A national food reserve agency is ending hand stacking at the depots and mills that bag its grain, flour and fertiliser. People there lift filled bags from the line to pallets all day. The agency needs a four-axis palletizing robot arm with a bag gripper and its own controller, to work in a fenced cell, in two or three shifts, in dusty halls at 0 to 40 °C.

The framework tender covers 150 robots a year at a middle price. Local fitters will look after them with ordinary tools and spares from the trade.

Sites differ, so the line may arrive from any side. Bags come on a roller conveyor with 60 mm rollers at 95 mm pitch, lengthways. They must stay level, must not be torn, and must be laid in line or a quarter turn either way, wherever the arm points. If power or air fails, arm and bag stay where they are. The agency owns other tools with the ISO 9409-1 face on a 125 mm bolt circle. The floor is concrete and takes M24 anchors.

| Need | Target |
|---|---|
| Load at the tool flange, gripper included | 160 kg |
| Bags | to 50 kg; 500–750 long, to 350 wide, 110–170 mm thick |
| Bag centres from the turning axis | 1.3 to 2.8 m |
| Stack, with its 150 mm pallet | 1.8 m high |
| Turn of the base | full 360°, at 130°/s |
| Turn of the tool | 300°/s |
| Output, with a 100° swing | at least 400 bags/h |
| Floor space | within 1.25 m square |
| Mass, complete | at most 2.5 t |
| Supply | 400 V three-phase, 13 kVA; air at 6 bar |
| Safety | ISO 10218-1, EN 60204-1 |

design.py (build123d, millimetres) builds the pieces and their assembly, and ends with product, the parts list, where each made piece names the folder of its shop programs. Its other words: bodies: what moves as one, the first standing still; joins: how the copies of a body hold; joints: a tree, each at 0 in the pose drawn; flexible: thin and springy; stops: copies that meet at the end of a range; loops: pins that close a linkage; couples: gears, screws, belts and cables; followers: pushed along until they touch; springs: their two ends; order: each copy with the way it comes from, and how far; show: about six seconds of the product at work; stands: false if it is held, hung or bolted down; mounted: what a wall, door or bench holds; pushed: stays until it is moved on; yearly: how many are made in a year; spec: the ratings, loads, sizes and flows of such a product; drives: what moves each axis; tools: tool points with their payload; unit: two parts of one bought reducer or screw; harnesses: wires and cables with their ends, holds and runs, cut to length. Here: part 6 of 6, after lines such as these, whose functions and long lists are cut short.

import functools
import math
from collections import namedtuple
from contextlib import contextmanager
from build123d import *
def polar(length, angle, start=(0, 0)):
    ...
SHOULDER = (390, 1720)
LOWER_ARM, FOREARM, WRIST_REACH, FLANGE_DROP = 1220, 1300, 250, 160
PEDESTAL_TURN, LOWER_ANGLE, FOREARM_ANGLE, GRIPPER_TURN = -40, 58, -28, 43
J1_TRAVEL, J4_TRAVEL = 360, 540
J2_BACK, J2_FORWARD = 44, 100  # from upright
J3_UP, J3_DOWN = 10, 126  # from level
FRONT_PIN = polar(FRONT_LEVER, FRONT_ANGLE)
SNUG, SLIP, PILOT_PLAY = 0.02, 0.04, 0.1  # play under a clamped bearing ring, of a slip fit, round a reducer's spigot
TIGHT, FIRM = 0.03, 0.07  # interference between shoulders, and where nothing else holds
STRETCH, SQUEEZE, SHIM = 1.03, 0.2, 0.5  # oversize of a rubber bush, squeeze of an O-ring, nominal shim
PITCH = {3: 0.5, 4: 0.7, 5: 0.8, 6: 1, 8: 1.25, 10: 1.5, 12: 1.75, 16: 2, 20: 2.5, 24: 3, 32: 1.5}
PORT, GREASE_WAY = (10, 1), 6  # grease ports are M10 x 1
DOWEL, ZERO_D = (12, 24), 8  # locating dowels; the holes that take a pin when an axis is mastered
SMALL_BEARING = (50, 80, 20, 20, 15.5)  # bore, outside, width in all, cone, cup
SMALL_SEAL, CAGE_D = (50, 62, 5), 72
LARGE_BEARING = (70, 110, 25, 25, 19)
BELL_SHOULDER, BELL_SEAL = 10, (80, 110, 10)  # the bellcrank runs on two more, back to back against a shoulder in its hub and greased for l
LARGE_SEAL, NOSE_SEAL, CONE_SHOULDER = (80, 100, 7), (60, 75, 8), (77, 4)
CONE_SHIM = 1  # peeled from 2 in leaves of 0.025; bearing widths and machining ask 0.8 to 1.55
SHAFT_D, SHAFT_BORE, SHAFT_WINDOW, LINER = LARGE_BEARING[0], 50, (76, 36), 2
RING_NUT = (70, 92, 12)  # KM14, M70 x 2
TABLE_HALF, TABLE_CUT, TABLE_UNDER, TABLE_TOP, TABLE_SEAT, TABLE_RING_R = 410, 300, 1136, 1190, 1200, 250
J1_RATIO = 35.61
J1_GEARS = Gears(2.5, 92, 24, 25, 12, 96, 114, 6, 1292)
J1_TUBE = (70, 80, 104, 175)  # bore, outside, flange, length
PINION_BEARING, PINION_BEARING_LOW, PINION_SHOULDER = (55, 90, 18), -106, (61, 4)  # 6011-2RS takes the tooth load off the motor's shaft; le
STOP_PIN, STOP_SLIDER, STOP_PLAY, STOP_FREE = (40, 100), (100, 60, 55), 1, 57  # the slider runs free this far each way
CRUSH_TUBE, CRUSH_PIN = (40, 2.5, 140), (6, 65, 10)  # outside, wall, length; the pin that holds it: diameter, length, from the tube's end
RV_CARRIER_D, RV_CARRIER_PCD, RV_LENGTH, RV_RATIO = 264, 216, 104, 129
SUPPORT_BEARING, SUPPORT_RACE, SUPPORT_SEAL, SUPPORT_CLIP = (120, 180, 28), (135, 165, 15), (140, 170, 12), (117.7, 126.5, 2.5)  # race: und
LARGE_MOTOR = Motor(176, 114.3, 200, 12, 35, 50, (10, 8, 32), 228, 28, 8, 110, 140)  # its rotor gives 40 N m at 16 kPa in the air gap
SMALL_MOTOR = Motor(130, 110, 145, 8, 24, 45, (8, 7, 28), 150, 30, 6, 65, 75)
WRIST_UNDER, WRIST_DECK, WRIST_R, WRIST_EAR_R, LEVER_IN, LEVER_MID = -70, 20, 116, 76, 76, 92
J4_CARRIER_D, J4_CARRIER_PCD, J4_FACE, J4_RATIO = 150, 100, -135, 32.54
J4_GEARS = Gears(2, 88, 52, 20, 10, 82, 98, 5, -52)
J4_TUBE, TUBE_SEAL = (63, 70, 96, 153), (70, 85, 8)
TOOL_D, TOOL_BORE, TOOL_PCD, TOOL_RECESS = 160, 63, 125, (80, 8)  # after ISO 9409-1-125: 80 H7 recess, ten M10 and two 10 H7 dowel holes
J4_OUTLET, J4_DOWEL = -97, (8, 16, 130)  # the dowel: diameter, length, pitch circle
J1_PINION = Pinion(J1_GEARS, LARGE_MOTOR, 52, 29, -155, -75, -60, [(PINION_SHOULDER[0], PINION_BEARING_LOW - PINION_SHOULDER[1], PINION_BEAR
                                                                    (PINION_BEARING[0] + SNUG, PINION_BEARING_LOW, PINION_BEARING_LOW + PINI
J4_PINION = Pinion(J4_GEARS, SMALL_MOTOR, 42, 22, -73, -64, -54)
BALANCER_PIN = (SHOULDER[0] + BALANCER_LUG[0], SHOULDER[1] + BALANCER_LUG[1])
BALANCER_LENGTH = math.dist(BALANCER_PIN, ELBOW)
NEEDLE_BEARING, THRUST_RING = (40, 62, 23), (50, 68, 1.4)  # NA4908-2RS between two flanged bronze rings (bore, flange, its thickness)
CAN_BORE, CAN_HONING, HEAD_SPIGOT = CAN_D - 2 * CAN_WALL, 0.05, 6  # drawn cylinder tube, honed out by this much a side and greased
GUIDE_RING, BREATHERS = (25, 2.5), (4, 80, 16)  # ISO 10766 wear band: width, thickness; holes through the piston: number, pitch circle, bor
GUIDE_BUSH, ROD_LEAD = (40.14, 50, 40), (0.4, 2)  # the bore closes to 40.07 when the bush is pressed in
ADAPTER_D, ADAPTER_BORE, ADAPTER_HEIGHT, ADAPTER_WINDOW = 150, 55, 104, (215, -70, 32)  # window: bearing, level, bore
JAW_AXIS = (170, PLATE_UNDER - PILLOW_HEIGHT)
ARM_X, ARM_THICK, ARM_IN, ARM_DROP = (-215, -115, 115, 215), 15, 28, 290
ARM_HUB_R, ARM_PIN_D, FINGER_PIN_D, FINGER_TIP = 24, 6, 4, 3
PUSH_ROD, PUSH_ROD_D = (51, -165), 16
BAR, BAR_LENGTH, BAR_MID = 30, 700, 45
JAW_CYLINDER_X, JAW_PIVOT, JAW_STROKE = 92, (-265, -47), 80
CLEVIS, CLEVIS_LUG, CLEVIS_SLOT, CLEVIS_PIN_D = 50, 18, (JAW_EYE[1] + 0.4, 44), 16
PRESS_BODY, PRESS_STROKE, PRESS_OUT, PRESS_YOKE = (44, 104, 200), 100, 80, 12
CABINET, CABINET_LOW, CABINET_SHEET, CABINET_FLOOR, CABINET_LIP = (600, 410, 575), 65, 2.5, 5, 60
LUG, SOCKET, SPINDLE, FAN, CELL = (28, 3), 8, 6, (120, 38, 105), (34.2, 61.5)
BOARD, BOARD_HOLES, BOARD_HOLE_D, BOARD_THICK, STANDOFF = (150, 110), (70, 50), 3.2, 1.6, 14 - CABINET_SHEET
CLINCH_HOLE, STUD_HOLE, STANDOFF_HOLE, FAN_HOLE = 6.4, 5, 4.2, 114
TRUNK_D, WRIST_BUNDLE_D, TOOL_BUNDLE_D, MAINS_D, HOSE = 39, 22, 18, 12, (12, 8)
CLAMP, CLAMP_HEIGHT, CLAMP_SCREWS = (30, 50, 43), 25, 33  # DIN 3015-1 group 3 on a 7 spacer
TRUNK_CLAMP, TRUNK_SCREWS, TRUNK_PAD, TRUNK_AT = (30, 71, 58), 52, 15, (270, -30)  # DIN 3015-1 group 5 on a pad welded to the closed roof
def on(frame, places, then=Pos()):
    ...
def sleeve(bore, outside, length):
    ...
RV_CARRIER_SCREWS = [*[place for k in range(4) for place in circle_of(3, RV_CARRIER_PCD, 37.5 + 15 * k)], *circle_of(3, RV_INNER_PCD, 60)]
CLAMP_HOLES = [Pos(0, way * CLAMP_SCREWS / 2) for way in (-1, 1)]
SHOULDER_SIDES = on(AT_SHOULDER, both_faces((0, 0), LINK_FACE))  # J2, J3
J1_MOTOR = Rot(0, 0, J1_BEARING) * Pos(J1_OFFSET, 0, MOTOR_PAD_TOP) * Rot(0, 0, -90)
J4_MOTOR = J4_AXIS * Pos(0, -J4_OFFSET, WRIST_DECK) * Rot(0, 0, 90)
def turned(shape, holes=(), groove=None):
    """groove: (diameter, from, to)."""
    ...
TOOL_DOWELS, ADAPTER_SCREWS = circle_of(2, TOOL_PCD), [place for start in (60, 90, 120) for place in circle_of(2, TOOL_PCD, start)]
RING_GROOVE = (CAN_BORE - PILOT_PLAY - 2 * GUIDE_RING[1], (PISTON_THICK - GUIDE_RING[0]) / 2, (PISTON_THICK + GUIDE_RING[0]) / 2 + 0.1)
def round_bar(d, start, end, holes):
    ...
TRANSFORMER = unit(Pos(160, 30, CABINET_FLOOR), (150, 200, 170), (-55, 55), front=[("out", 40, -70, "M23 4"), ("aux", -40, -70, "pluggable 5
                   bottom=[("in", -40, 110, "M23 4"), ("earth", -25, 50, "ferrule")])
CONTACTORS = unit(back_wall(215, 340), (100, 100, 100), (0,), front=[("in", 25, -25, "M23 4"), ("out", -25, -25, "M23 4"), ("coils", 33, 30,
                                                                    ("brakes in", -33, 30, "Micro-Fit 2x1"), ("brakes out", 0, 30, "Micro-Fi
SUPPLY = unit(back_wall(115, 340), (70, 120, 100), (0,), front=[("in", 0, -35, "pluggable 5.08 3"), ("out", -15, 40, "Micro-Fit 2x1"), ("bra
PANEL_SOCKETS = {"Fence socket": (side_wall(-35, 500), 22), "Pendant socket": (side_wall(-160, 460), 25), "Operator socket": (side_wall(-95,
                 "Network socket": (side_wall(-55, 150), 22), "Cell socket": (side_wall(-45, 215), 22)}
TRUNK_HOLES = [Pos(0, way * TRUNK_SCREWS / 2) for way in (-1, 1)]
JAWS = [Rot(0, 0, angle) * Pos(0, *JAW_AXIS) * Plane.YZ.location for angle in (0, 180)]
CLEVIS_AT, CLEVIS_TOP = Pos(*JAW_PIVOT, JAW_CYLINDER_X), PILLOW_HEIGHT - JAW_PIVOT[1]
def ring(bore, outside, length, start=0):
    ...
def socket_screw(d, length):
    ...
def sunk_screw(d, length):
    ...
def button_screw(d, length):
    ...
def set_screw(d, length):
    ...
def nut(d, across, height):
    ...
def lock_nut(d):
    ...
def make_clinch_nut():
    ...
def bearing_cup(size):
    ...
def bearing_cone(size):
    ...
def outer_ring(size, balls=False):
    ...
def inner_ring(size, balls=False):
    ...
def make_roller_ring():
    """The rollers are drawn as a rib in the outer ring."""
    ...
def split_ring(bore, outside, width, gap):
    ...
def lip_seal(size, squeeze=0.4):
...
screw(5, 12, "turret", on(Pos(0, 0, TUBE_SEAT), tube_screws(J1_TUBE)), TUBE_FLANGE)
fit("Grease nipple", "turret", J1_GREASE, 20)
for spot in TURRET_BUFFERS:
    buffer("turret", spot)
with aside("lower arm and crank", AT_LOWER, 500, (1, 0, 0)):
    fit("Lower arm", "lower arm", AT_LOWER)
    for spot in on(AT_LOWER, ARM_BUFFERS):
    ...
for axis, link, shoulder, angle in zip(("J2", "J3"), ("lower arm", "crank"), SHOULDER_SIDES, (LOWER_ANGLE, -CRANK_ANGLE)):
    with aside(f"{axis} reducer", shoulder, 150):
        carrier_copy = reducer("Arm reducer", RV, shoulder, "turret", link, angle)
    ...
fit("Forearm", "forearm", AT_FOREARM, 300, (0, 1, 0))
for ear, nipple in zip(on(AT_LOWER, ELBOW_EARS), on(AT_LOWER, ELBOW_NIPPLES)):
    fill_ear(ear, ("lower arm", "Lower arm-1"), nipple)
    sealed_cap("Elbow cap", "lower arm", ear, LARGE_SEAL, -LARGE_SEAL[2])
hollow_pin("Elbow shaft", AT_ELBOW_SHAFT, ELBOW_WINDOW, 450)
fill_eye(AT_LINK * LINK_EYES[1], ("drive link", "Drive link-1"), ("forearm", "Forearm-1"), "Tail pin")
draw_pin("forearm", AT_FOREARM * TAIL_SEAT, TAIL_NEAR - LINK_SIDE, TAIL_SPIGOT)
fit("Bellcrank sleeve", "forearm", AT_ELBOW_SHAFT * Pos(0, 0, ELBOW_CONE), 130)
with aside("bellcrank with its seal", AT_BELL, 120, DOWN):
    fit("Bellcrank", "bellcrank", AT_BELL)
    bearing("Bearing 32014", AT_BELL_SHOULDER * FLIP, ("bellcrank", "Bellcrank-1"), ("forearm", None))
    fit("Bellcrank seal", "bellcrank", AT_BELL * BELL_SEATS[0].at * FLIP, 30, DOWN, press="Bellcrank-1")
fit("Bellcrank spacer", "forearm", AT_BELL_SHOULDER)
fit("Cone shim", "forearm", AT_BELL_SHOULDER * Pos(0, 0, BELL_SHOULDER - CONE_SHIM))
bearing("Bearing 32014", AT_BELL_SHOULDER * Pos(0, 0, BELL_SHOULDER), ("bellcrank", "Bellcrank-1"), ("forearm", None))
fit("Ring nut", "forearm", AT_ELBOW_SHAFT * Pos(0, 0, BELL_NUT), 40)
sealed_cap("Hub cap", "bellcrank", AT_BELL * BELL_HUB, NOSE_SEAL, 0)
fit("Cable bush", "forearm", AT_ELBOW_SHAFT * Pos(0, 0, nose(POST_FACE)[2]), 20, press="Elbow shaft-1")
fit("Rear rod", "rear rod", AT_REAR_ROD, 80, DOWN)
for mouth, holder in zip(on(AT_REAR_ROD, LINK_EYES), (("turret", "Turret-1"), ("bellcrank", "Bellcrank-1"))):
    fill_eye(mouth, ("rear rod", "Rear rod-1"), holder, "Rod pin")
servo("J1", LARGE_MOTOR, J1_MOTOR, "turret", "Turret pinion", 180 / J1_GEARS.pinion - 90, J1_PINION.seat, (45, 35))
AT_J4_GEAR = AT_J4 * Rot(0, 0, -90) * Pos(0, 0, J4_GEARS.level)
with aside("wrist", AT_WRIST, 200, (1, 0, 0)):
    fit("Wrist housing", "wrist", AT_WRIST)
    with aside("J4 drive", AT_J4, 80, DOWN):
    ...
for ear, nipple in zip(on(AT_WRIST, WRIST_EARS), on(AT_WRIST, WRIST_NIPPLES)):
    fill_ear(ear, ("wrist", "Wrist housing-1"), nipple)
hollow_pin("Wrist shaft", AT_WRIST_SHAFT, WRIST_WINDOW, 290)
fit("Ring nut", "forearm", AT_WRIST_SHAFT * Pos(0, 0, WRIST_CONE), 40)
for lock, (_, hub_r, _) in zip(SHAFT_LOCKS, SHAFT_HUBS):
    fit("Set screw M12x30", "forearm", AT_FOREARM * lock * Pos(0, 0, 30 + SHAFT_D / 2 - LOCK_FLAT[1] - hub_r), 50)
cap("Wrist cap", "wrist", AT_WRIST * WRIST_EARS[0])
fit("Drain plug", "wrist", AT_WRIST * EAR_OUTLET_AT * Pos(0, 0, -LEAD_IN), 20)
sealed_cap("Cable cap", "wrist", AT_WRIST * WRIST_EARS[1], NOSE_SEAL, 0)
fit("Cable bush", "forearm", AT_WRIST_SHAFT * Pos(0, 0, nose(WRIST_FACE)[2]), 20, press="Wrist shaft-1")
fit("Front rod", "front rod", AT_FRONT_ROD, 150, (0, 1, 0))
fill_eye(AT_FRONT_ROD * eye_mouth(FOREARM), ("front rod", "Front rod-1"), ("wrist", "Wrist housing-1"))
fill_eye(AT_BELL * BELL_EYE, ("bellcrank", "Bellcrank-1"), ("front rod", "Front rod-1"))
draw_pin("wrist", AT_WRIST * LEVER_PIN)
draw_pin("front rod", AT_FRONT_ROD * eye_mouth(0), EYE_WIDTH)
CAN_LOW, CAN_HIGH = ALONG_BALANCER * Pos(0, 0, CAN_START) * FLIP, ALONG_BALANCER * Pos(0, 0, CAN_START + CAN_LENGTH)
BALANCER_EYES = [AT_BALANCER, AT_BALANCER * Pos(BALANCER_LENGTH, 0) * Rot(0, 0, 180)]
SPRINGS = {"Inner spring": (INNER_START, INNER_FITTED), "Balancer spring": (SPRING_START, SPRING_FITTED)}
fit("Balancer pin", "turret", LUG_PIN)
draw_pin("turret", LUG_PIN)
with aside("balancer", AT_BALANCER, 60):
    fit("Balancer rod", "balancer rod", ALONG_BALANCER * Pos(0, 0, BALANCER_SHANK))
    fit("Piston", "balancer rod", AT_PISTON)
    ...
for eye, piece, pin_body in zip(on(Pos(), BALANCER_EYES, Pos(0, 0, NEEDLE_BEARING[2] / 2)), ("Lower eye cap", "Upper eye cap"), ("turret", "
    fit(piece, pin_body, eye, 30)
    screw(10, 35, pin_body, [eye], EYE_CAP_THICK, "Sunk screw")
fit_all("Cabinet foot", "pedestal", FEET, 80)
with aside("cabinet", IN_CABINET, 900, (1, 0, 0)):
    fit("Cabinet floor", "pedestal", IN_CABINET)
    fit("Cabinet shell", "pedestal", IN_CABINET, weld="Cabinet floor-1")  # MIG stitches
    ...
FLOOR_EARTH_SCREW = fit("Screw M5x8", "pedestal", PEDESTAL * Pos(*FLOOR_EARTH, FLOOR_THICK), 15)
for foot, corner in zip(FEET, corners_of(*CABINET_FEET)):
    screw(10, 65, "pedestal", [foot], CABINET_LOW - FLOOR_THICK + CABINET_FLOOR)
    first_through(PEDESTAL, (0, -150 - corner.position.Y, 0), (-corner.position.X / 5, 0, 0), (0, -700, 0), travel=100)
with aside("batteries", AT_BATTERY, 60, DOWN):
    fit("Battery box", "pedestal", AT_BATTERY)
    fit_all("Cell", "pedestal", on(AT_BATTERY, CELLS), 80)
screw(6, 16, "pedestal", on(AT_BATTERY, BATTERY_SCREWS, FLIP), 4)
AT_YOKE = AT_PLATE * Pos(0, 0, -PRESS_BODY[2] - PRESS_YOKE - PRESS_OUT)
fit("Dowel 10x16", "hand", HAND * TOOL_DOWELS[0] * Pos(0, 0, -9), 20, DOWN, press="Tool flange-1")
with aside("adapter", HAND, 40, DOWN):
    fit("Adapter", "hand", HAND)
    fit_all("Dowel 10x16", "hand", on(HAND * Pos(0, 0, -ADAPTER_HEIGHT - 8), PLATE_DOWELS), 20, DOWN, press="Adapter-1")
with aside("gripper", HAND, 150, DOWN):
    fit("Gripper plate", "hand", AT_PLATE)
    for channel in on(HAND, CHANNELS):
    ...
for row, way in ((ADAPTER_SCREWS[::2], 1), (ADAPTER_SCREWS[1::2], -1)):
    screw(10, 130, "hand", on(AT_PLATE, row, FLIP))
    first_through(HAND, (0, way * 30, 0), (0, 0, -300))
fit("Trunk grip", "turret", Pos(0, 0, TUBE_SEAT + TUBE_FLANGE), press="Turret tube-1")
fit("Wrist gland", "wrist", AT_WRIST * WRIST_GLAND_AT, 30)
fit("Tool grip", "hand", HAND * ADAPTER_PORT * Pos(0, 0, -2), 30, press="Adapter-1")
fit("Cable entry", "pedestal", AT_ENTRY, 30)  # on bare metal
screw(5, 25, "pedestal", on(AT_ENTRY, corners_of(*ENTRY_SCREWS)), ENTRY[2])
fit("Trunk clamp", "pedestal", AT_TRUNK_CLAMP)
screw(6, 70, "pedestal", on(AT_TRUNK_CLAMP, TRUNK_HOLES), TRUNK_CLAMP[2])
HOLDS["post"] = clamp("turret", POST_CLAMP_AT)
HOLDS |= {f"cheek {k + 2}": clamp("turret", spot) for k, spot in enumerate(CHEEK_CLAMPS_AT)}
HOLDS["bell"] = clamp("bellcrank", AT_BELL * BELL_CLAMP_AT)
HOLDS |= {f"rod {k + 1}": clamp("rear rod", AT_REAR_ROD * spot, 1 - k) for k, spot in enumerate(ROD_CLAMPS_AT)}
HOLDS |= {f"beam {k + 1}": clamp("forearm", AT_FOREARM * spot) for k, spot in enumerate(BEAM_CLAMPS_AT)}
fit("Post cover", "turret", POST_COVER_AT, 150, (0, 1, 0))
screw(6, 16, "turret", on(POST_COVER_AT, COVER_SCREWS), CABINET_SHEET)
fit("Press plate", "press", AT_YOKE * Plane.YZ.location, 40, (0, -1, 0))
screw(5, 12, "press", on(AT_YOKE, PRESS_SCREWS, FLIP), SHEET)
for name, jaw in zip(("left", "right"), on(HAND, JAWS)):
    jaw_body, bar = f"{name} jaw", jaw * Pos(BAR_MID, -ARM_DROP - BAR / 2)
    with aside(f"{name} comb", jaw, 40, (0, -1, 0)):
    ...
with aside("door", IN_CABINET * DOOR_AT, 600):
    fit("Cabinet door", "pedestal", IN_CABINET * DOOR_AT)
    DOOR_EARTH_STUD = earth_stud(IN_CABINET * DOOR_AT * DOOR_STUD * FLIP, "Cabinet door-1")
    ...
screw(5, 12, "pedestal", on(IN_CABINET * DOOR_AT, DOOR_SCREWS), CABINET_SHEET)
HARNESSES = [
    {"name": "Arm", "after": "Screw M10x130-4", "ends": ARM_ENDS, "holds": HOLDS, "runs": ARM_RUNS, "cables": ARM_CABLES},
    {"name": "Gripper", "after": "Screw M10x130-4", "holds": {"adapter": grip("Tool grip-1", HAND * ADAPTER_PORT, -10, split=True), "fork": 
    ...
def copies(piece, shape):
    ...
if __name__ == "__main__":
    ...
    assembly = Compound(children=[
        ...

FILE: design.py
        *copies("Turret reducer sleeve", input_sleeve(J1_GEARS, 84, 104, TABLE_SEAT)),  # Turret reducer sleeve
        *copies("Trunk grip", ring(TRUNK_D, STRETCH * J1_TUBE[0], 30, -30)),  # Trunk grip
        *copies("Grease nipple", grease_nipple(PORT[0], 8)),  # Grease nipple
        *copies("Small grease nipple", grease_nipple(6, 6)),  # Small grease nipple
        *copies("Drain plug", make_drain_plug()),  # Drain plug
        *copies("Buffer", make_buffer()),  # Buffer
        *copies("Buffer stud", make_buffer_stud()),  # Buffer stud
        *copies("Seal 50", lip_seal(SMALL_SEAL)),  # Seal 50
        *copies("Seal 60", lip_seal(NOSE_SEAL)),  # Seal 60
        *copies("Bearing 32010 outer ring", bearing_cup(SMALL_BEARING)),  # Bearing 32010 outer ring
        *copies("Bearing 32010 inner ring", bearing_cone(SMALL_BEARING)),  # Bearing 32010 inner ring
        *copies("Pivot shim", ring(CAGE_D, SMALL_BEARING[1] - 0.2, SHIM)),  # Pivot shim
        *copies("Cone shim", ring(SHAFT_D + 0.2, CONE_SHOULDER[0], CONE_SHIM)),  # Cone shim
        *copies("Arm reducer case", make_arm_reducer_case()),  # Arm reducer case
        *copies("Arm reducer carrier", make_arm_reducer_carrier()),  # Arm reducer carrier
        *copies("Arm reducer seal", lip_seal((RV.carrier, RV.bore, 9), squeeze=1.2)),  # Arm reducer seal
        *copies("Arm reducer case O-ring", O_RINGS["Arm reducer case O-ring"].part()),  # Arm reducer case O-ring
        *copies("Arm reducer face O-ring", O_RINGS["Arm reducer face O-ring"].part()),  # Arm reducer face O-ring
        *copies("Arm reducer bearing", main_bearing(RV)),  # Arm reducer bearing
        *copies("Arm reducer disc", cycloid_disc(RV)),  # Arm reducer disc
        *copies("Large motor case", motor_case(LARGE_MOTOR)),  # Large motor case
        *copies("Large motor stator", motor_stator(LARGE_MOTOR)),  # Large motor stator
        *copies("Large motor brake", motor_brake(LARGE_MOTOR)),  # Large motor brake
        *copies("Large motor encoder", motor_encoder(LARGE_MOTOR)),  # Large motor encoder
        *copies("Large motor cap", motor_cap(LARGE_MOTOR)),  # Large motor cap
        *copies("Large motor rotor", motor_rotor(LARGE_MOTOR)),  # Large motor rotor
        *copies("Large motor O-ring", o_ring(LARGE_MOTOR)),  # Large motor O-ring
        *copies("Large motor key", motor_key(LARGE_MOTOR)),  # Large motor key
        *copies("Input gear", make_input_gear()),  # Input gear
        *copies("Seal 80", lip_seal(LARGE_SEAL)),  # Seal 80
        *copies("Seal 140", lip_seal(SUPPORT_SEAL, squeeze=0.8)),  # Seal 140
        *copies("Shoulder bearing outer ring", make_roller_ring()),  # Shoulder bearing outer ring
        *copies("Shoulder bearing inner ring", turned(sleeve(SUPPORT_BEARING[0], SUPPORT_RACE[0], SUPPORT_BEARING[2]))),  # Shoulder bearing inner ring
        *copies("Snap ring 120", split_ring(*SUPPORT_CLIP, 12)),  # Snap ring 120
        *copies("Bearing 32014 outer ring", bearing_cup(LARGE_BEARING)),  # Bearing 32014 outer ring
        *copies("Bearing 32014 inner ring", bearing_cone(LARGE_BEARING)),  # Bearing 32014 inner ring
        *copies("Bellcrank seal", lip_seal(BELL_SEAL)),  # Bellcrank seal
        *copies("Bearing 6011 outer ring", outer_ring(PINION_BEARING, balls=True)),  # Bearing 6011 outer ring
        *copies("Bearing 6011 inner ring", inner_ring(PINION_BEARING, balls=True)),  # Bearing 6011 inner ring
        *copies("Ring nut", make_ring_nut()),  # Ring nut
        *copies("Cable bush", make_cable_bush()),  # Cable bush
        *copies("Window liner", make_window_liner()),  # Window liner
        *copies("Union stator", make_union_stator()),  # Union stator
        *copies("Union rotor", make_union_rotor()),  # Union rotor
        *copies("Wrist reducer case", make_wrist_reducer_case()),  # Wrist reducer case
        *copies("Wrist reducer carrier", make_wrist_reducer_carrier()),  # Wrist reducer carrier
        *copies("Wrist reducer seal", lip_seal((RV_J4.carrier, RV_J4.bore, 9), squeeze=1.2)),  # Wrist reducer seal
        *copies("Wrist reducer case O-ring", O_RINGS["Wrist reducer case O-ring"].part()),  # Wrist reducer case O-ring
        *copies("Wrist reducer bearing", main_bearing(RV_J4)),  # Wrist reducer bearing
        *copies("Wrist reducer disc", cycloid_disc(RV_J4)),  # Wrist reducer disc
        *copies("Wrist reducer sleeve", input_sleeve(J4_GEARS, 72, 88, -100)),  # Wrist reducer sleeve
        *copies("Seal 70", lip_seal(TUBE_SEAL)),  # Seal 70
        *copies("Wrist gland", gland(32, WRIST_BUNDLE_D)),  # Wrist gland
        *copies("Small motor case", motor_case(SMALL_MOTOR)),  # Small motor case
        *copies("Small motor stator", motor_stator(SMALL_MOTOR)),  # Small motor stator
        *copies("Small motor brake", motor_brake(SMALL_MOTOR)),  # Small motor brake
        *copies("Small motor encoder", motor_encoder(SMALL_MOTOR)),  # Small motor encoder
        *copies("Small motor cap", motor_cap(SMALL_MOTOR)),  # Small motor cap
        *copies("Small motor rotor", motor_rotor(SMALL_MOTOR)),  # Small motor rotor
        *copies("Small motor O-ring", o_ring(SMALL_MOTOR)),  # Small motor O-ring
        *copies("Small motor key", motor_key(SMALL_MOTOR)),  # Small motor key
        *copies("Cable clamp", cable_clamp(CLAMP, CLAMP_HEIGHT, WRIST_BUNDLE_D, CLAMP_HOLES)),  # Cable clamp
        *copies("Guide bush", turned(sleeve(GUIDE_BUSH[0], GUIDE_BUSH[1] + FIRM, GUIDE_BUSH[2]))),  # Guide bush
        *copies("Rod wiper", make_rod_wiper()),  # Rod wiper
        *copies("Vent filter", make_vent_filter()),  # Vent filter
        *copies("Guide ring", split_ring(RING_GROOVE[0], CAN_BORE - PILOT_PLAY, GUIDE_RING[0], 8)),  # Guide ring
        *copies("Stud M20x50", round_bar(20, -50, 0, [])),  # Stud M20x50
        *copies("Needle bearing outer ring", outer_ring(NEEDLE_BEARING)),  # Needle bearing outer ring
        *copies("Needle bearing inner ring", inner_ring(NEEDLE_BEARING)),  # Needle bearing inner ring
        *copies("Clinch stud", round_bar(STUD_HOLE, 0, 15, [])),  # Clinch stud
        *copies("Standoff", ring(3, STANDOFF_HOLE, STANDOFF + CABINET_SHEET)),  # Standoff
        *copies("Clinch nut", make_clinch_nut()),  # Clinch nut
        *copies("Lock nut M5", lock_nut(5)),  # Lock nut M5
        *copies("Stop button", make_stop_button()),  # Stop button
        *copies("Panel nut M22", nut(22, 28, 5)),  # Panel nut M22
        *copies("Fence socket", panel_socket(22, 12)),  # Fence socket
        *copies("Network socket", panel_socket(22, 12)),  # Network socket
        *copies("Cell socket", panel_socket(22, 12)),  # Cell socket
        *copies("Pendant socket", panel_socket(25, 19)),  # Pendant socket
        *copies("Operator socket", panel_socket(25, 19)),  # Operator socket
        *copies("Mains gland", gland(25, MAINS_D)),  # Mains gland
        *copies("Panel nut M25", nut(25, 31, 5)),  # Panel nut M25
        *copies("Fan", make_fan()),  # Fan
        *copies("Air filter", make_air_filter()),  # Air filter
        *copies("Door gasket", make_door_gasket()),  # Door gasket
        *copies("Earth bar", make_earth_bar()),  # Earth bar
        *copies("Lock nut M4", lock_nut(4)),  # Lock nut M4
        *copies("Servo controller", make_servo_controller()),  # Servo controller
        *copies("Braking resistor", make_braking_resistor()),  # Braking resistor
        *copies("Air valve", make_air_valve()),  # Air valve
        *copies("Cable entry", make_cable_entry()),  # Cable entry
        *copies("Trunk clamp", cable_clamp(TRUNK_CLAMP, TRUNK_CLAMP[2] / 2, TRUNK_D, TRUNK_HOLES)),  # Trunk clamp
        *copies("Contactors", boxed(CONTACTORS)),  # Contactors
        *copies("Power supply", boxed(SUPPLY)),  # Power supply
        *copies("Main switch", make_main_switch()),  # Main switch
        *copies("Switch knob", make_switch_knob()),  # Switch knob
        *copies("Transformer", boxed(TRANSFORMER)),  # Transformer
        *copies("Battery box", make_battery_box()),  # Battery box
        *copies("Cell", round_bar(CELL[0], 0, CELL[1], [])),  # Cell
        *copies("Dowel 10x16", round_bar(10, 0, 16, [])),  # Dowel 10x16
        *copies("Dowel 8x16", round_bar(J4_DOWEL[0], 0, J4_DOWEL[1], [])),  # Dowel 8x16
        *copies("Dowel 12x24", round_bar(DOWEL[0], 0, DOWEL[1], [])),  # Dowel 12x24
        *copies("Tool grip", ring(TOOL_BUNDLE_D, STRETCH * ADAPTER_WINDOW[2], 16, -16)),  # Tool grip
        *copies("Lock nut M6", lock_nut(6)),  # Lock nut M6
        *copies("Valve block", make_valve_block()),  # Valve block
        *copies("Press cylinder", make_press_cylinder()),  # Press cylinder
        *copies("Press ram", make_press_ram()),  # Press ram
        *copies("Jaw cylinder", make_jaw_cylinder()),  # Jaw cylinder
        *copies("Jaw ram", make_jaw_ram()),  # Jaw ram
        *copies("Dowel 16x50", round_bar(CLEVIS_PIN_D, 0, CLEVIS, [])),  # Dowel 16x50
        *copies("Spring pin 6x45", ring(3.6, ARM_PIN_D, 45)),  # Spring pin 6x45
        *copies("Spring pin 6x65", ring(3.6, *CRUSH_PIN[:2])),  # Spring pin 6x65
        *copies("Pillow block", make_pillow_block()),  # Pillow block
        *copies("Pillow insert", make_pillow_insert()),  # Pillow insert
        *copies("Lock nut M10", lock_nut(10)),  # Lock nut M10
        *copies("Spring pin 4x30", ring(2.4, FINGER_PIN_D, 30)),  # Spring pin 4x30
        *copies("Screw M3x8", socket_screw(3, 8)),  # Screw M3x8
        *copies("Screw M4x12", socket_screw(4, 12)),  # Screw M4x12
        *copies("Screw M4x50", socket_screw(4, 50)),  # Screw M4x50
        *copies("Screw M5x8", socket_screw(5, 8)),  # Screw M5x8
        *copies("Screw M5x12", socket_screw(5, 12)),  # Screw M5x12
        *copies("Button screw M5x12", button_screw(5, 12)),  # Button screw M5x12
        *copies("Sunk screw M5x16", sunk_screw(5, 16)),  # Sunk screw M5x16
        *copies("Screw M5x16", socket_screw(5, 16)),  # Screw M5x16
        *copies("Screw M5x20", socket_screw(5, 20)),  # Screw M5x20
        *copies("Screw M5x25", socket_screw(5, 25)),  # Screw M5x25
        *copies("Screw M5x30", socket_screw(5, 30)),  # Screw M5x30
        *copies("Set screw M6x6", set_screw(6, 6)),  # Set screw M6x6
        *copies("Set screw M6x10", set_screw(6, 10)),  # Set screw M6x10
        *copies("Screw M6x16", socket_screw(6, 16)),  # Screw M6x16
        *copies("Screw M6x20", socket_screw(6, 20)),  # Screw M6x20
        *copies("Sunk screw M6x25", sunk_screw(6, 25)),  # Sunk screw M6x25
        *copies("Screw M6x30", socket_screw(6, 30)),  # Screw M6x30
        *copies("Screw M6x35", socket_screw(6, 35)),  # Screw M6x35
        *copies("Screw M6x55", socket_screw(6, 55)),  # Screw M6x55
        *copies("Screw M6x70", socket_screw(6, 70)),  # Screw M6x70
        *copies("Screw M8x25", socket_screw(8, 25)),  # Screw M8x25
        *copies("Screw M8x30", socket_screw(8, 30)),  # Screw M8x30
        *copies("Screw M8x40", socket_screw(8, 40)),  # Screw M8x40
        *copies("Screw M8x45", socket_screw(8, 45)),  # Screw M8x45
        *copies("Screw M8x70", socket_screw(8, 70)),  # Screw M8x70
        *copies("Sunk screw M10x35", sunk_screw(10, 35)),  # Sunk screw M10x35
        *copies("Screw M10x30", socket_screw(10, 30)),  # Screw M10x30
        *copies("Screw M10x45", socket_screw(10, 45)),  # Screw M10x45
        *copies("Screw M10x65", socket_screw(10, 65)),  # Screw M10x65
        *copies("Screw M10x130", socket_screw(10, 130)),  # Screw M10x130
        *copies("Set screw M12x30", set_screw(12, 30)),  # Set screw M12x30
        *copies("Screw M12x35", socket_screw(12, 35)),  # Screw M12x35
        *copies("Screw M12x40", socket_screw(12, 40)),  # Screw M12x40
        *copies("Screw M12x55", socket_screw(12, 55)),  # Screw M12x55
        *copies("Screw M12x65", socket_screw(12, 65)),  # Screw M12x65
        *copies("Screw M12x100", socket_screw(12, 100)),  # Screw M12x100
        *copies("Screw M12x130", socket_screw(12, 130)),  # Screw M12x130
        *copies("Screw M16x110", socket_screw(16, 110)),  # Screw M16x110
        *copies("Screw M20x50", socket_screw(20, 50)),  # Screw M20x50
        *copies("Screw M20x60", socket_screw(20, 60)),  # Screw M20x60
        *copies("Screw M20x70", socket_screw(20, 70)),  # Screw M20x70
    ])

# ======== The product
YELLOW, BLACK = "#f0d514 paint", "#161616 paint"
IRON, CAST_ALUMINIUM, ALUMINIUM, STAINLESS = "ductile iron", "aluminium A356", "aluminium 6061-T6", "stainless steel 304"  # the foundry delivers A356 solution-treated and aged to T6; the shop has no such step
ALLOY_STEEL, GEAR_STEEL, BEARING_STEEL = "alloy steel 42CrMo4", "case-hardening steel 16MnCr5", "bearing steel 100Cr6"


def made(material, finish, *names):
    return {name: {"folder": name.lower().replace(" ", "_"), "material": material, "finish": finish} for name in names}


def bought(name, grams, finish="ground steel", material="steel", threads=()):
    return {"bought": name, "grams": grams, "finish": finish, "material": material, **({"threads": threads} if threads else {})}


def thread(d, start, end, male=False, pitch=None):
    return [{"male": male, "d": d, "pitch": pitch or PITCH[d], "from": [0, 0, start], "to": [0, 0, end]}]


def threads_of(holes):
    return [{"male": False, "d": hole.d, "pitch": hole.pitch(), "from": point(hole.at), "to": point(hole.at, 0, 0, -hole.depth)} for hole in holes]


def motor_parts(kind, motor, name, grams):
    width, height, length = motor.key
    return {f"{kind} case": bought(name, grams[0], BLACK, "aluminium"), f"{kind} stator": bought(name, grams[1], "copper"),
            f"{kind} rotor": bought(name, grams[2], threads=thread(motor.end_screw, -motor.shaft_length, 24 - motor.shaft_length)),
            f"{kind} brake": bought(name, grams[3], "zinc steel"), f"{kind} encoder": bought(name, 200, "green plastic", "PBT-GF30"), f"{kind} cap": bought(name, 200, "#d01838 plastic", "PBT-GF30"),
            f"{kind} O-ring": bought(f"O-ring {motor.pilot + 6:.0f} x 2, NBR", 2, "black rubber", "rubber NBR"), f"{kind} key": bought(f"parallel key DIN 6885 A {width} x {height} x {length}", 15)}


def reducer_parts(kind, name, case, carrier, disc, race, carrier_holes=(), case_holes=()):
    return {f"{kind} case": bought(name, case, YELLOW if kind == "Wrist reducer" else "blackened steel", threads=threads_of(case_holes)),
            f"{kind} carrier": bought(name, carrier, threads=threads_of(carrier_holes)),
            f"{kind} disc": bought(name, disc, material=BEARING_STEEL), f"{kind} bearing": bought(name, race, material=BEARING_STEEL), f"{kind} seal": bought(name, 150, "brown rubber", "rubber FKM"),
            **{seal: bought(name, 5, "black rubber", "rubber NBR") for seal in O_RINGS if seal.startswith(kind)}}


def gear_parts(kind, size, p, wheel, driver):
    """The meshes run at 9 and 15 m/s, which asks for flanks ground after hardening: each pair comes from the maker of its reducer."""
    teeth = f"teeth of module {p.gears.module}, case-hardened to 60 HRC, flanks ground and crowned to ISO 1328 grade 5"
    return {f"{kind} gear": bought(f"centre gear for the {size}, {p.gears.wheel} {teeth}", wheel, material=GEAR_STEEL),
            f"{kind} pinion": bought(f"input gear for the {size}, keyed for a {p.motor.shaft} mm motor shaft, {p.gears.pinion} {teeth}", driver, material=GEAR_STEEL)}


def bearing_parts(kind, name, outer, inner):
    return {f"{kind} outer ring": bought(name, outer, material=BEARING_STEEL), f"{kind} inner ring": bought(name, inner, material=BEARING_STEEL)}


def hinge(name, fixed, moving, at, axis=(0, 1, 0), **more):
    return {"name": name, "type": "hinge", "on": fixed, "moves": moving, "at": point(at), "axis": list(axis), **more}


def slide(name, fixed, moving, at, way, travel):
    return {"name": name, "type": "slide", "on": fixed, "moves": moving, "at": point(at), "axis": toward(at, way), "range": travel}


def loop(first, second, at, axis=(0, 1, 0)):
    return {"between": [first, second], "at": point(at), "axis": list(axis)}


def balancer_stretch(angle):
    return round(math.dist(BALANCER_PIN, polar(LOWER_ARM, angle, SHOULDER)) - BALANCER_LENGTH, 1)


J1_UNIT = "hollow cycloidal reducer RV-320C, 3136 N m, with sealed main bearings and O-rings"
ARM_UNIT = "cycloidal reducer RV-450E-129, 4410 N m, with sealed main bearings, O-rings and input gear"
J4_UNIT = "hollow cycloidal reducer RV-50C, 490 N m, with sealed main bearings and O-rings"
JAW_UNIT = ("compact ISO 21287 air cylinder 80 x 80, 3016 N at 6 bar, with cushions, end-position lock of 5000 N when retracted (with release by hand), "
            "extended rod, rear eye, rod end and a pair of end switches")
UNION_UNIT = "rotary union for air, 8 mm bore, 10 bar, with slip ring of 12 circuits, 2 A"
BUFFER_UNIT = "urethane stop buffer 50 x 40, 70 Shore D, bonded to a steel plate with stud M10"
GRIPPER_KG, FLANGE_PAYLOAD_KG = 53, 160
LEAN = 90 - LOWER_ANGLE
SIDES = list(zip((1, 2), ("left", "right"), on(HAND, JAWS)))
PLUMB = (0, 0, 1)

product = {
    "name": "Four-axis palletizing robot with bag gripper",
    "yearly": 150,
    "pieces": {
        **made(IRON, BLACK, "Leg", "Table"),
        **made(IRON, YELLOW, "Turret", "Motor housing", "Lower arm", "Crank", "Drive link", "Rear rod", "Front rod"),
        **made(CAST_ALUMINIUM, YELLOW, "Forearm", "Bellcrank", "Wrist housing"),
        **made("mild steel S235", BLACK, "Floor plate", "Cabinet foot", "Cabinet floor", "Cabinet shell", "Cabinet roof", "Cabinet door", "Door rail", "Stop block", "Air duct"),
        **made(ALLOY_STEEL, "blackened steel", "Pivot pin", "Tail pin", "Rod pin", "Balancer pin", "Elbow shaft", "Wrist shaft"),
        **made("steel C45", "blackened steel", "Tool flange", "Seal sleeve", "Bellcrank sleeve", "Bellcrank spacer", "Turret tube", "Upper eye cap", "Lower eye cap"),
        **made("phosphor bronze", "bronze", "Thrust ring"),
        **made("steel C45", YELLOW, "End washer", "Balancer eye", "Rod head", "Eye head"),
        **made("structural steel S355", YELLOW, "Balancer can"),
        **made("hardened shaft steel", "chrome", "Balancer rod"),
        **made("cast iron", "cast iron", "Piston"),
        **made("spring steel", "blackened steel", "Balancer spring", "Inner spring"),
        **made(ALUMINIUM, BLACK, "Pivot cap", "Wrist cap", "Elbow cap", "Cable cap"),
        **made(ALUMINIUM, "aluminium", "Wrist tube", "Adapter", "Gripper plate", "Channel", "Swing arm", "Finger bar", "Clevis"),
        **made(STAINLESS, "stainless steel", "Finger", "Side plate", "Press plate"),
        **made("stainless steel 420", "stainless steel", "Push rod", "Jaw shaft"),
        **made("FR4", "green plastic", "Stop board"),
        "Hub cap": {"folder": "cable_cap", "material": ALUMINIUM, "finish": YELLOW},
        **made("steel C45", "blackened steel", "Shoulder journal", "Stop slider"),
        **made(ALLOY_STEEL, "blackened steel", "Stop pin"),
        **made("mild steel S235", "zinc steel", "Crush tube"),
        **made("mild steel S235", BLACK, "Clamp pad"),
        **made("mild steel S235", YELLOW, "Post cover", "Rod cover"),
        **made(ALUMINIUM, "aluminium", "Shoulder cap"),
        **made("acetal (POM)", "white plastic", "Spring guide"),
        **motor_parts("Large motor", LARGE_MOTOR, "AC servo motor 400 V 5.5 kW, 40 N m at stall, 115 N m peak, to 3000 rpm, with 24 V brake and absolute encoder", (8000, 12800, 11100, 4500)),
        **motor_parts("Small motor", SMALL_MOTOR, "AC servo motor 400 V 1.6 kW, 8 N m at stall, 32 N m peak, to 3000 rpm, with 24 V brake and absolute encoder", (2500, 3600, 2200, 1300)),
        **reducer_parts("Turret reducer", J1_UNIT, 26000, 35000, 4500, 2200, J1_OUTLET_PORT),
        **reducer_parts("Arm reducer", ARM_UNIT, 16000, 36000, 4500, 1900),
        **reducer_parts("Wrist reducer", J4_UNIT, 6000, 5000, 900, 400, J4_CARRIER_HOLES, J4_OUTLET_PORT),
        "Turret reducer sleeve": bought(J1_UNIT, 2600, threads=threads_of(sleeve_holes(J1_GEARS))),
        "Wrist reducer sleeve": bought(J4_UNIT, 1200, threads=threads_of(sleeve_holes(J4_GEARS))),
        "Input gear": bought(ARM_UNIT, 520),
        **gear_parts("Turret", "RV-320C", J1_PINION, 4350, 2150),
        **gear_parts("Wrist", "RV-50C", J4_PINION, 2000, 1750),
        **bearing_parts("Bearing 32010", "taper roller bearing 32010 X, 50 x 80 x 20", 120, 250),
        **bearing_parts("Bearing 32014", "taper roller bearing 32014, 70 x 110 x 25", 280, 560),
        **bearing_parts("Bearing 6011", "sealed ball bearing 6011-2RS, 55 x 90 x 18", 180, 210),
        **bearing_parts("Needle bearing", "sealed needle bearing NA4908-2RS, 40 x 62 x 23", 110, 140),
        "Shoulder bearing outer ring": bought("cylindrical roller bearing RNU 1024, 135 x 180 x 28", 1700, material=BEARING_STEEL),
        "Shoulder bearing inner ring": bought("loose inner ring L 1024, 120 x 135 x 28", 650, material=BEARING_STEEL),
        "Snap ring 120": bought("snap ring SW 120 x 2.5, for shafts", 32, "blackened steel", "spring steel") | {"flexible": True},
        **{f"Seal {d}": bought(f"rotary shaft seal {d} x {outside} x {width}, type A, nbr", d // 2, "black rubber", "rubber NBR") for d, outside, width in (SMALL_SEAL, NOSE_SEAL, TUBE_SEAL, LARGE_SEAL, SUPPORT_SEAL)},
        "Bellcrank seal": bought("rotary shaft seal 80 x 110 x 10, type A, nbr", 70, "black rubber", "rubber NBR"),
        "Ring nut": bought("ring nut KM14, M70 x 2", 240, threads=thread(SHAFT_D, 0, RING_NUT[2], pitch=2)),
        "Guide bush": bought("self-lubricating bronze bush with graphite plugs, 40 x 50 x 40", 215, "bronze", "bronze"),
        "Rod wiper": bought("press-in rod wiper 40 x 50 x 7/10, NBR", 20, "black rubber", "rubber NBR"),
        "Vent filter": bought("screw-in breather with sintered bronze filter, M10 x 1", 15, "bronze", "bronze", thread(PORT[0], 0, -8, True, PORT[1])),
        "Guide ring": bought("split piston guide ring ISO 10766, 210 x 205 x 25, bronze-filled PTFE", 120, "brown plastic", "PTFE"),
        "Grease nipple": bought("grease nipple DIN 71412 A, M10 x 1", 8, "zinc steel", threads=thread(PORT[0], 0, -8, True, PORT[1])),
        "Small grease nipple": bought("grease nipple DIN 71412 A, M6", 3, "zinc steel", threads=thread(6, 0, -6, True)),
        "Drain plug": bought("taper screw plug DIN 906, M10 x 1", 4, "blackened steel", threads=thread(PORT[0], 0, -8, True, PORT[1])),
        "Buffer": bought(BUFFER_UNIT, 85, "black rubber", "TPE"),
        "Buffer stud": bought(BUFFER_UNIT, 50, "zinc steel", threads=thread(10, 0, -10, True)),
        "Pivot shim": bought("laminated shim ring 72 x 80, peeled to set the preload", 4),
        "Cone shim": bought("laminated shim ring 70 x 77 x 2, leaves of 0.025, peeled to set the preload", 6),
        "Cable bush": bought("push-in cable grommet 50 x 44", 10, "black rubber", "rubber NBR"),
        "Window liner": bought("oval cable grommet 76 x 36", 6, "black rubber", "rubber NBR"),
        "Union stator": bought(UNION_UNIT, 1100, "aluminium", "aluminium"),
        "Union rotor": bought(UNION_UNIT, 400, "aluminium", "aluminium"),
        "Cable clamp": bought("split cable clamp DIN 3015-1, group 3, 22 mm, on a 7 mm spacer", 45, "black plastic", "PP"),
        "Trunk clamp": bought("split cable clamp DIN 3015-1, group 5, for a 39 mm bundle", 70, "black plastic", "PP"),
        "Cable entry": bought("split EMC cable entry frame for a 112 x 36 cut-out, conductive, with gasket and ten conductive sealing inserts, IP54", 170, "black plastic", "PA6-GF30 V0"),
        "Trunk grip": bought("split cable grip bush 70 x 39", 100, "black rubber", "rubber NBR"),
        "Tool grip": bought("split cable grip bush 32 x 18", 12, "black rubber", "rubber NBR"),
        **{f"{kind} gland": bought("split " * (kind != "Mains") + f"cable gland M{d} x 1.5", d, "black plastic", "PA6", thread(d, 0, -14, True, 1.5)) for kind, d in (("Mains", 25), ("Wrist", 32))},
        **{f"Panel nut M{d}": bought(f"panel nut M{d} x 1.5", d // 2, "nickel", "brass", thread(d, 0, 5, pitch=1.5)) for d in (22, 25)},
        "Main switch": bought("main switch with circuit breaker, 3 poles, 480 V 20 A", 900, "grey plastic", "PA6-GF30 V0"),
        "Switch knob": bought("lockable handle for main switch", 60, "red plastic", "PA6-GF30"),
        "Stop button": bought("emergency stop button 22 mm, two opening contacts, 24 V", 70, "red plastic", "PA6-GF30", thread(22, 0, -45, True, 1.5)),
        **{name: bought(f"panel socket {PANEL_SOCKETS[name][1]} mm, {kind}", 50, "nickel", "brass", thread(PANEL_SOCKETS[name][1], 0, -45, True, 1.5)) for name, kind in (
            ("Fence socket", "M12 with 4 poles"), ("Cell socket", "M12 with 12 poles"), ("Network socket", "M12 X-coded to RJ45"),
            ("Pendant socket", "M23 with 12 poles, coded N"), ("Operator socket", "M23 with 12 poles, coded 20 degrees"))},
        "Air valve": bought("lockable 3/2 shut-off and exhaust valve G3/8, with silencer and push-in fittings for 12 mm hose", 450, "black plastic", "aluminium"),
        "Fan": bought("fan 120 x 38, 24 V 6 W, 180 m3/h", 250, "black plastic", "PBT-GF30"),
        "Air filter": bought("louvred cabinet filter 150 x 150 with G3 mat, IP54", 160, "black plastic", "ABS"),
        "Door gasket": bought("self-adhesive foam sealing tape 24 x 3, squeezed to 2", 25, "black rubber", "foam"),
        "Earth bar": bought("earth bar 15 x 10 with four M5 terminals", 180, "brass", "brass", threads_of(EARTH_BAR_THREADS)),
        "Servo controller": bought("robot servo controller: processor, axis card with screened sockets, four-axis amplifier 400 V on a push-through heat sink with fans, "
                                   "brake outputs, brake chopper, pendant port, Ethernet, 24 V inputs and outputs", 15000, "zinc steel", "aluminium"),
        "Braking resistor": bought("braking resistor 27 ohm, 2 kW continuous, 20 kW peak, in a slotted housing with heat shield, 24 V fan and thermal switch", 5000, BLACK),
        "Transformer": bought("three-phase autotransformer 380-480 V to 400 V, 13 kVA, with thermal switch and a 230 V tap fused at 4 A", 36000, "grey paint"),
        "Contactors": bought("pair of safety contactors in series, 4 poles 25 A, with mirror contacts, coils 24 V", 1300, "grey plastic", "PA6-GF30 V0"),
        "Power supply": bought("power supply 230 V to 24 V 200 W, current-limited", 900, "aluminium", "aluminium"),
        **{name: {"bought": standard, "finish": "zinc steel"} for name, standard in (("Standoff", "STANDOFF M3x14"), ("Clinch stud", "STUD M5x15"), ("Clinch nut", "CLINCH M5"))},
        "Battery box": bought("encoder battery box for four D cells, 6 V, with cell clips, 0.5 A fuse and blocking diode", 700, "black plastic", "ABS"),
        "Cell": bought("alkaline cell LR20, 1.5 V", 140, "zinc steel"),
        "Valve block": bought("valve block with three 5/2 solenoid valves 24 V 1 W (the jaws' two bistable), pressure switch, two switch inputs, flow controls and silencers", 800, "aluminium", "aluminium"),
        "Press cylinder": bought("guided air cylinder 32 x 100, 483 N at 6 bar", 1900, "aluminium", "aluminium", threads_of(PRESS_BODY_HOLES)),
        "Press ram": bought("guided air cylinder 32 x 100, 483 N at 6 bar", 800, "chrome", threads=threads_of(YOKE_HOLES)),
        "Jaw cylinder": bought(JAW_UNIT, 2800, "aluminium", "aluminium"),
        "Jaw ram": bought(JAW_UNIT, 1000, "chrome"),
        "Pillow block": bought("pillow block UCP204, shaft 20", 500, "light grey paint", "cast iron"),
        "Pillow insert": bought("pillow block UCP204, shaft 20", 160, material=BEARING_STEEL, threads=threads_of(GRUB_HOLE)),
        "Spring pin 6x45": bought("spring pin ISO 8752 6 x 45", 6, "stainless steel", "spring steel"),
        "Spring pin 6x65": bought("spring pin ISO 8752 6 x 65", 9, "stainless steel", "spring steel"),
        "Spring pin 4x30": bought("spring pin ISO 8752 4 x 30", 2, "stainless steel", "spring steel"),

        **{name: {"bought": name.replace(kind, standard), "finish": "blackened steel"} for name in PLACES for kind, standard in
           (("Screw", "ISO4762"), ("Sunk screw", "ISO10642"), ("Set screw", "ISO4026"), ("Button screw", "ISO7380"), ("Lock nut", "ISO10511"), ("Dowel", "ISO2338"), ("Stud", "ROD")) if name.startswith(kind)},
        **{f"Screw {size}": {"bought": f"ISO4762 {size} 12.9", "finish": "blackened steel"} for size in ("M12x55", "M12x65", "M12x130", "M16x110")},
    },
    "bodies": BODIES,
    "joins": JOINS,  # dowels, spring pins and clinched parts are oversize as sold, and drawn at the size of their holes
    # Ranges are the controller's. Just beyond them stand the crush tubes of J1 and buffers at both ends of J2 and J3; buffers stand behind the folded elbow, the fork behind the stretched one.
    "joints": [
        hinge("J1", "pedestal", "turret", Pos(0, 0, TABLE_SEAT), PLUMB, range=[-J1_TRAVEL / 2 + PEDESTAL_TURN, J1_TRAVEL / 2 + PEDESTAL_TURN]),
        slide("J1 stop", "pedestal", "stop slider", AT_STOP * Pos(0, 0, STOP_SLIDER[2] / 2), (1, 0, 0), [-STOP_FREE, STOP_FREE]),
        hinge("J2", "turret", "lower arm", SHOULDER_SIDES[0], range=[-J2_BACK - LEAN, J2_FORWARD - LEAN]),
        # The controller keeps forearm and lower arm 13 to 158 degrees out of line; J3 has its whole range with the lower arm leaning 65 degrees
        hinge("J3", "turret", "crank", SHOULDER_SIDES[1], range=[FOREARM_ANGLE - J3_UP, FOREARM_ANGLE + J3_DOWN], after={"J2": 65 - LEAN}),
        hinge("elbow", "lower arm", "forearm", AT_FOREARM),
        hinge("crank pin", "crank", "drive link", AT_LINK),
        hinge("bellcrank hub", "forearm", "bellcrank", AT_BELL),
        hinge("post pin", "turret", "rear rod", AT_REAR_ROD),
        hinge("front pin", "bellcrank", "front rod", AT_BELL * Pos(*FRONT_PIN)),
        hinge("wrist pivot", "forearm", "wrist", AT_WRIST),
        hinge("J4", "wrist", "hand", AT_J4 * Pos(0, 0, WRIST_UNDER), PLUMB, range=[-J4_TRAVEL / 2 - GRIPPER_TURN, J4_TRAVEL / 2 - GRIPPER_TURN]),
        hinge("balancer pin", "turret", "balancer rod", AT_BALANCER),
        slide("balancer", "balancer rod", "balancer can", CAN_LOW, DOWN, [balancer_stretch(90) - 1, balancer_stretch(90 - J2_FORWARD) + 1]),
        hinge("J1 gear", "turret", "J1 gear", AT_J1_GEAR, PLUMB),
        hinge("J1 rotor", "turret", "J1 rotor", J1_MOTOR, PLUMB),
        hinge("J2 rotor", "turret", "J2 rotor", PLACES["Large motor case"][0]),
        hinge("J3 rotor", "turret", "J3 rotor", PLACES["Large motor case"][1]),
        hinge("J4 gear", "wrist", "J4 gear", AT_J4_GEAR, PLUMB),
        hinge("J4 rotor", "wrist", "J4 rotor", AT_WRIST * J4_MOTOR, PLUMB),
        slide("press", "hand", "press", AT_YOKE, DOWN, [-PRESS_OUT, PRESS_STROKE - PRESS_OUT]),
        *[joint for _, name, jaw in SIDES for joint in (hinge(f"{name} jaw", "hand", f"{name} jaw", jaw, toward(jaw)),
                                                        hinge(f"{name} clevis", "hand", f"{name} barrel", jaw * CLEVIS_AT, toward(jaw)),
                                                        slide(f"{name} ram", f"{name} barrel", f"{name} ram", jaw * CYLINDER_AT, (1, 0, 0), [0, JAW_STROKE]))],
    ],
    "loops": [loop("drive link", "forearm", AT_LINK * Pos(LOWER_ARM, 0)), loop("rear rod", "bellcrank", AT_REAR_ROD * Pos(LOWER_ARM, 0)),
              loop("front rod", "wrist", AT_FRONT_ROD * Pos(FOREARM, 0)), loop("balancer can", "forearm", BALANCER_EYES[1]),
              *[loop(f"{name} ram", f"{name} jaw", jaw * Pos(*PUSH_ROD, JAW_CYLINDER_X), toward(jaw)) for _, name, jaw in SIDES]],
    "couples": [
        {"follows": "J1 gear", "drive": "J1", "ratio": J1_RATIO - 1, "between": ["Turret reducer sleeve-1", "Turret reducer carrier-1"], "unit": True},  # the motor rides on the carrier
        {"follows": "J1 rotor", "drive": "J1 gear", "ratio": -J1_GEARS.wheel / J1_GEARS.pinion, "between": ["Turret pinion-1", "Turret gear-1"]},
        {"follows": "J2 rotor", "drive": "J2", "ratio": RV_RATIO, "between": ["Input gear-1", "Arm reducer carrier-1"], "unit": True},
        {"follows": "J3 rotor", "drive": "J3", "ratio": RV_RATIO, "between": ["Input gear-2", "Arm reducer carrier-2"], "unit": True},
        {"follows": "J4 gear", "drive": "J4", "ratio": J4_RATIO, "between": ["Wrist reducer sleeve-1", "Wrist reducer carrier-1"], "unit": True},
        {"follows": "J4 rotor", "drive": "J4 gear", "ratio": -J4_GEARS.wheel / J4_GEARS.pinion, "between": ["Wrist pinion-1", "Wrist gear-1"]},
    ],
    "followers": [{"joint": "J1 stop", "between": ["Stop pin-1", "Turret-1"], "pushed": True}],
    "stops": [*[{"joint": "J1 stop", "at": way * STOP_FREE, "between": ["Stop slider-1", f"Crush tube-{k}"]} for k, way in ((1, 1), (2, -1))],
              *[{"joint": f"{name} ram", "at": end, "between": [f"Jaw ram-{k}", f"Jaw cylinder-{k}"]} for k, name, _ in SIDES for end in (0, JAW_STROKE)],
              *[{"joint": "press", "at": end - PRESS_OUT, "between": ["Press ram-1", "Press cylinder-1"]} for end in (0, PRESS_STROKE)]],
    "springs": [{"copy": f"{piece}-1", "from": ["balancer can", point(ALONG_BALANCER, 0, 0, start)], "to": ["balancer rod", point(ALONG_BALANCER, 0, 0, start + fitted)]}
                for piece, (start, fitted) in SPRINGS.items()],
    # Rated: the lesser of the reducer's rating and motor torque x ratio x 0.8; peak: the reducer's limit for starts and stops.
    # The large motors hold their rated torque up to 1300 rpm, about half the top speed; above that they draw on their short-time rating.
    # At full reach weight and payload ask about 5800 N m of J2; the balancer bears 3450 of them, and leaves the drive no more than 2900 in any pose.
    "drives": [
        {"joint": "J1", "by": ["Large motor stator-3", "Large motor rotor-3"], "rated": 3100, "peak": 7800, "speed": 130, "brake": True},
        {"joint": "J2", "by": ["Large motor stator-1", "Large motor rotor-1"], "rated": 4100, "peak": 11000, "speed": 130, "brake": True},
        {"joint": "J3", "by": ["Large motor stator-2", "Large motor rotor-2"], "rated": 4100, "peak": 11000, "speed": 135, "brake": True},
        {"joint": "J4", "by": ["Small motor stator-1", "Small motor rotor-1"], "rated": 350, "peak": 1200, "speed": 300, "brake": True},
        *[{"joint": f"{name} ram", "by": [f"Jaw cylinder-{k}", f"Jaw ram-{k}"], "rated": 2500, "peak": 2820, "speed": 250} for k, name, _ in SIDES],
        {"joint": "press", "by": ["Press cylinder-1", "Press ram-1"], "rated": 390, "peak": 480, "speed": 300},
    ],
    "tools": [{"on": "Gripper plate-1", "at": point(HAND, 0, 0, JAW_AXIS[1] - ARM_DROP - BAR), "payload_kg": FLANGE_PAYLOAD_KG - GRIPPER_KG}],
    "harnesses": HARNESSES,
    "order": BENCHES[0],
    "show": [
        {"move": {"J1": 50, "J2": 20, "J3": 28, "J4": -50, "left ram": JAW_STROKE, "right ram": JAW_STROKE, "press": -PRESS_OUT}, "seconds": 1.2},
        {"move": {"left ram": 0, "right ram": 0, "press": 0}, "seconds": 0.5},
        {"move": {"J2": -25, "J3": -12}, "seconds": 0.9},
        {"move": {"J1": -100, "J4": 100}, "seconds": 2.2},
        {"move": {"J2": 8, "J3": 14}, "seconds": 0.7},
        {"move": {"left ram": JAW_STROKE, "right ram": JAW_STROKE, "press": -PRESS_OUT}, "seconds": 0.4},
        {"move": {"J1": 0, "J2": 0, "J3": 0, "J4": 0, "left ram": 0, "right ram": 0, "press": 0}, "seconds": 1.6},
    ],
    "stands": False,
    "mounted": ["Floor plate-1"],
    # It works inside a fenced cell. The mass is robot with pedestal and controller, floor plate and gripper; the air's way is given by the hoses of the harnesses.
    "spec": {"grams": 1000 * (1940 + 235 + GRIPPER_KG), "volts": 400, "watts": 13000, "mates": [["Tool flange-1", f"PCD {TOOL_PCD}"]],
             "loads": [{"on": "Tool flange-1", "newtons": 10 * FLANGE_PAYLOAD_KG, "way": [0, 0, -1]}]},
}
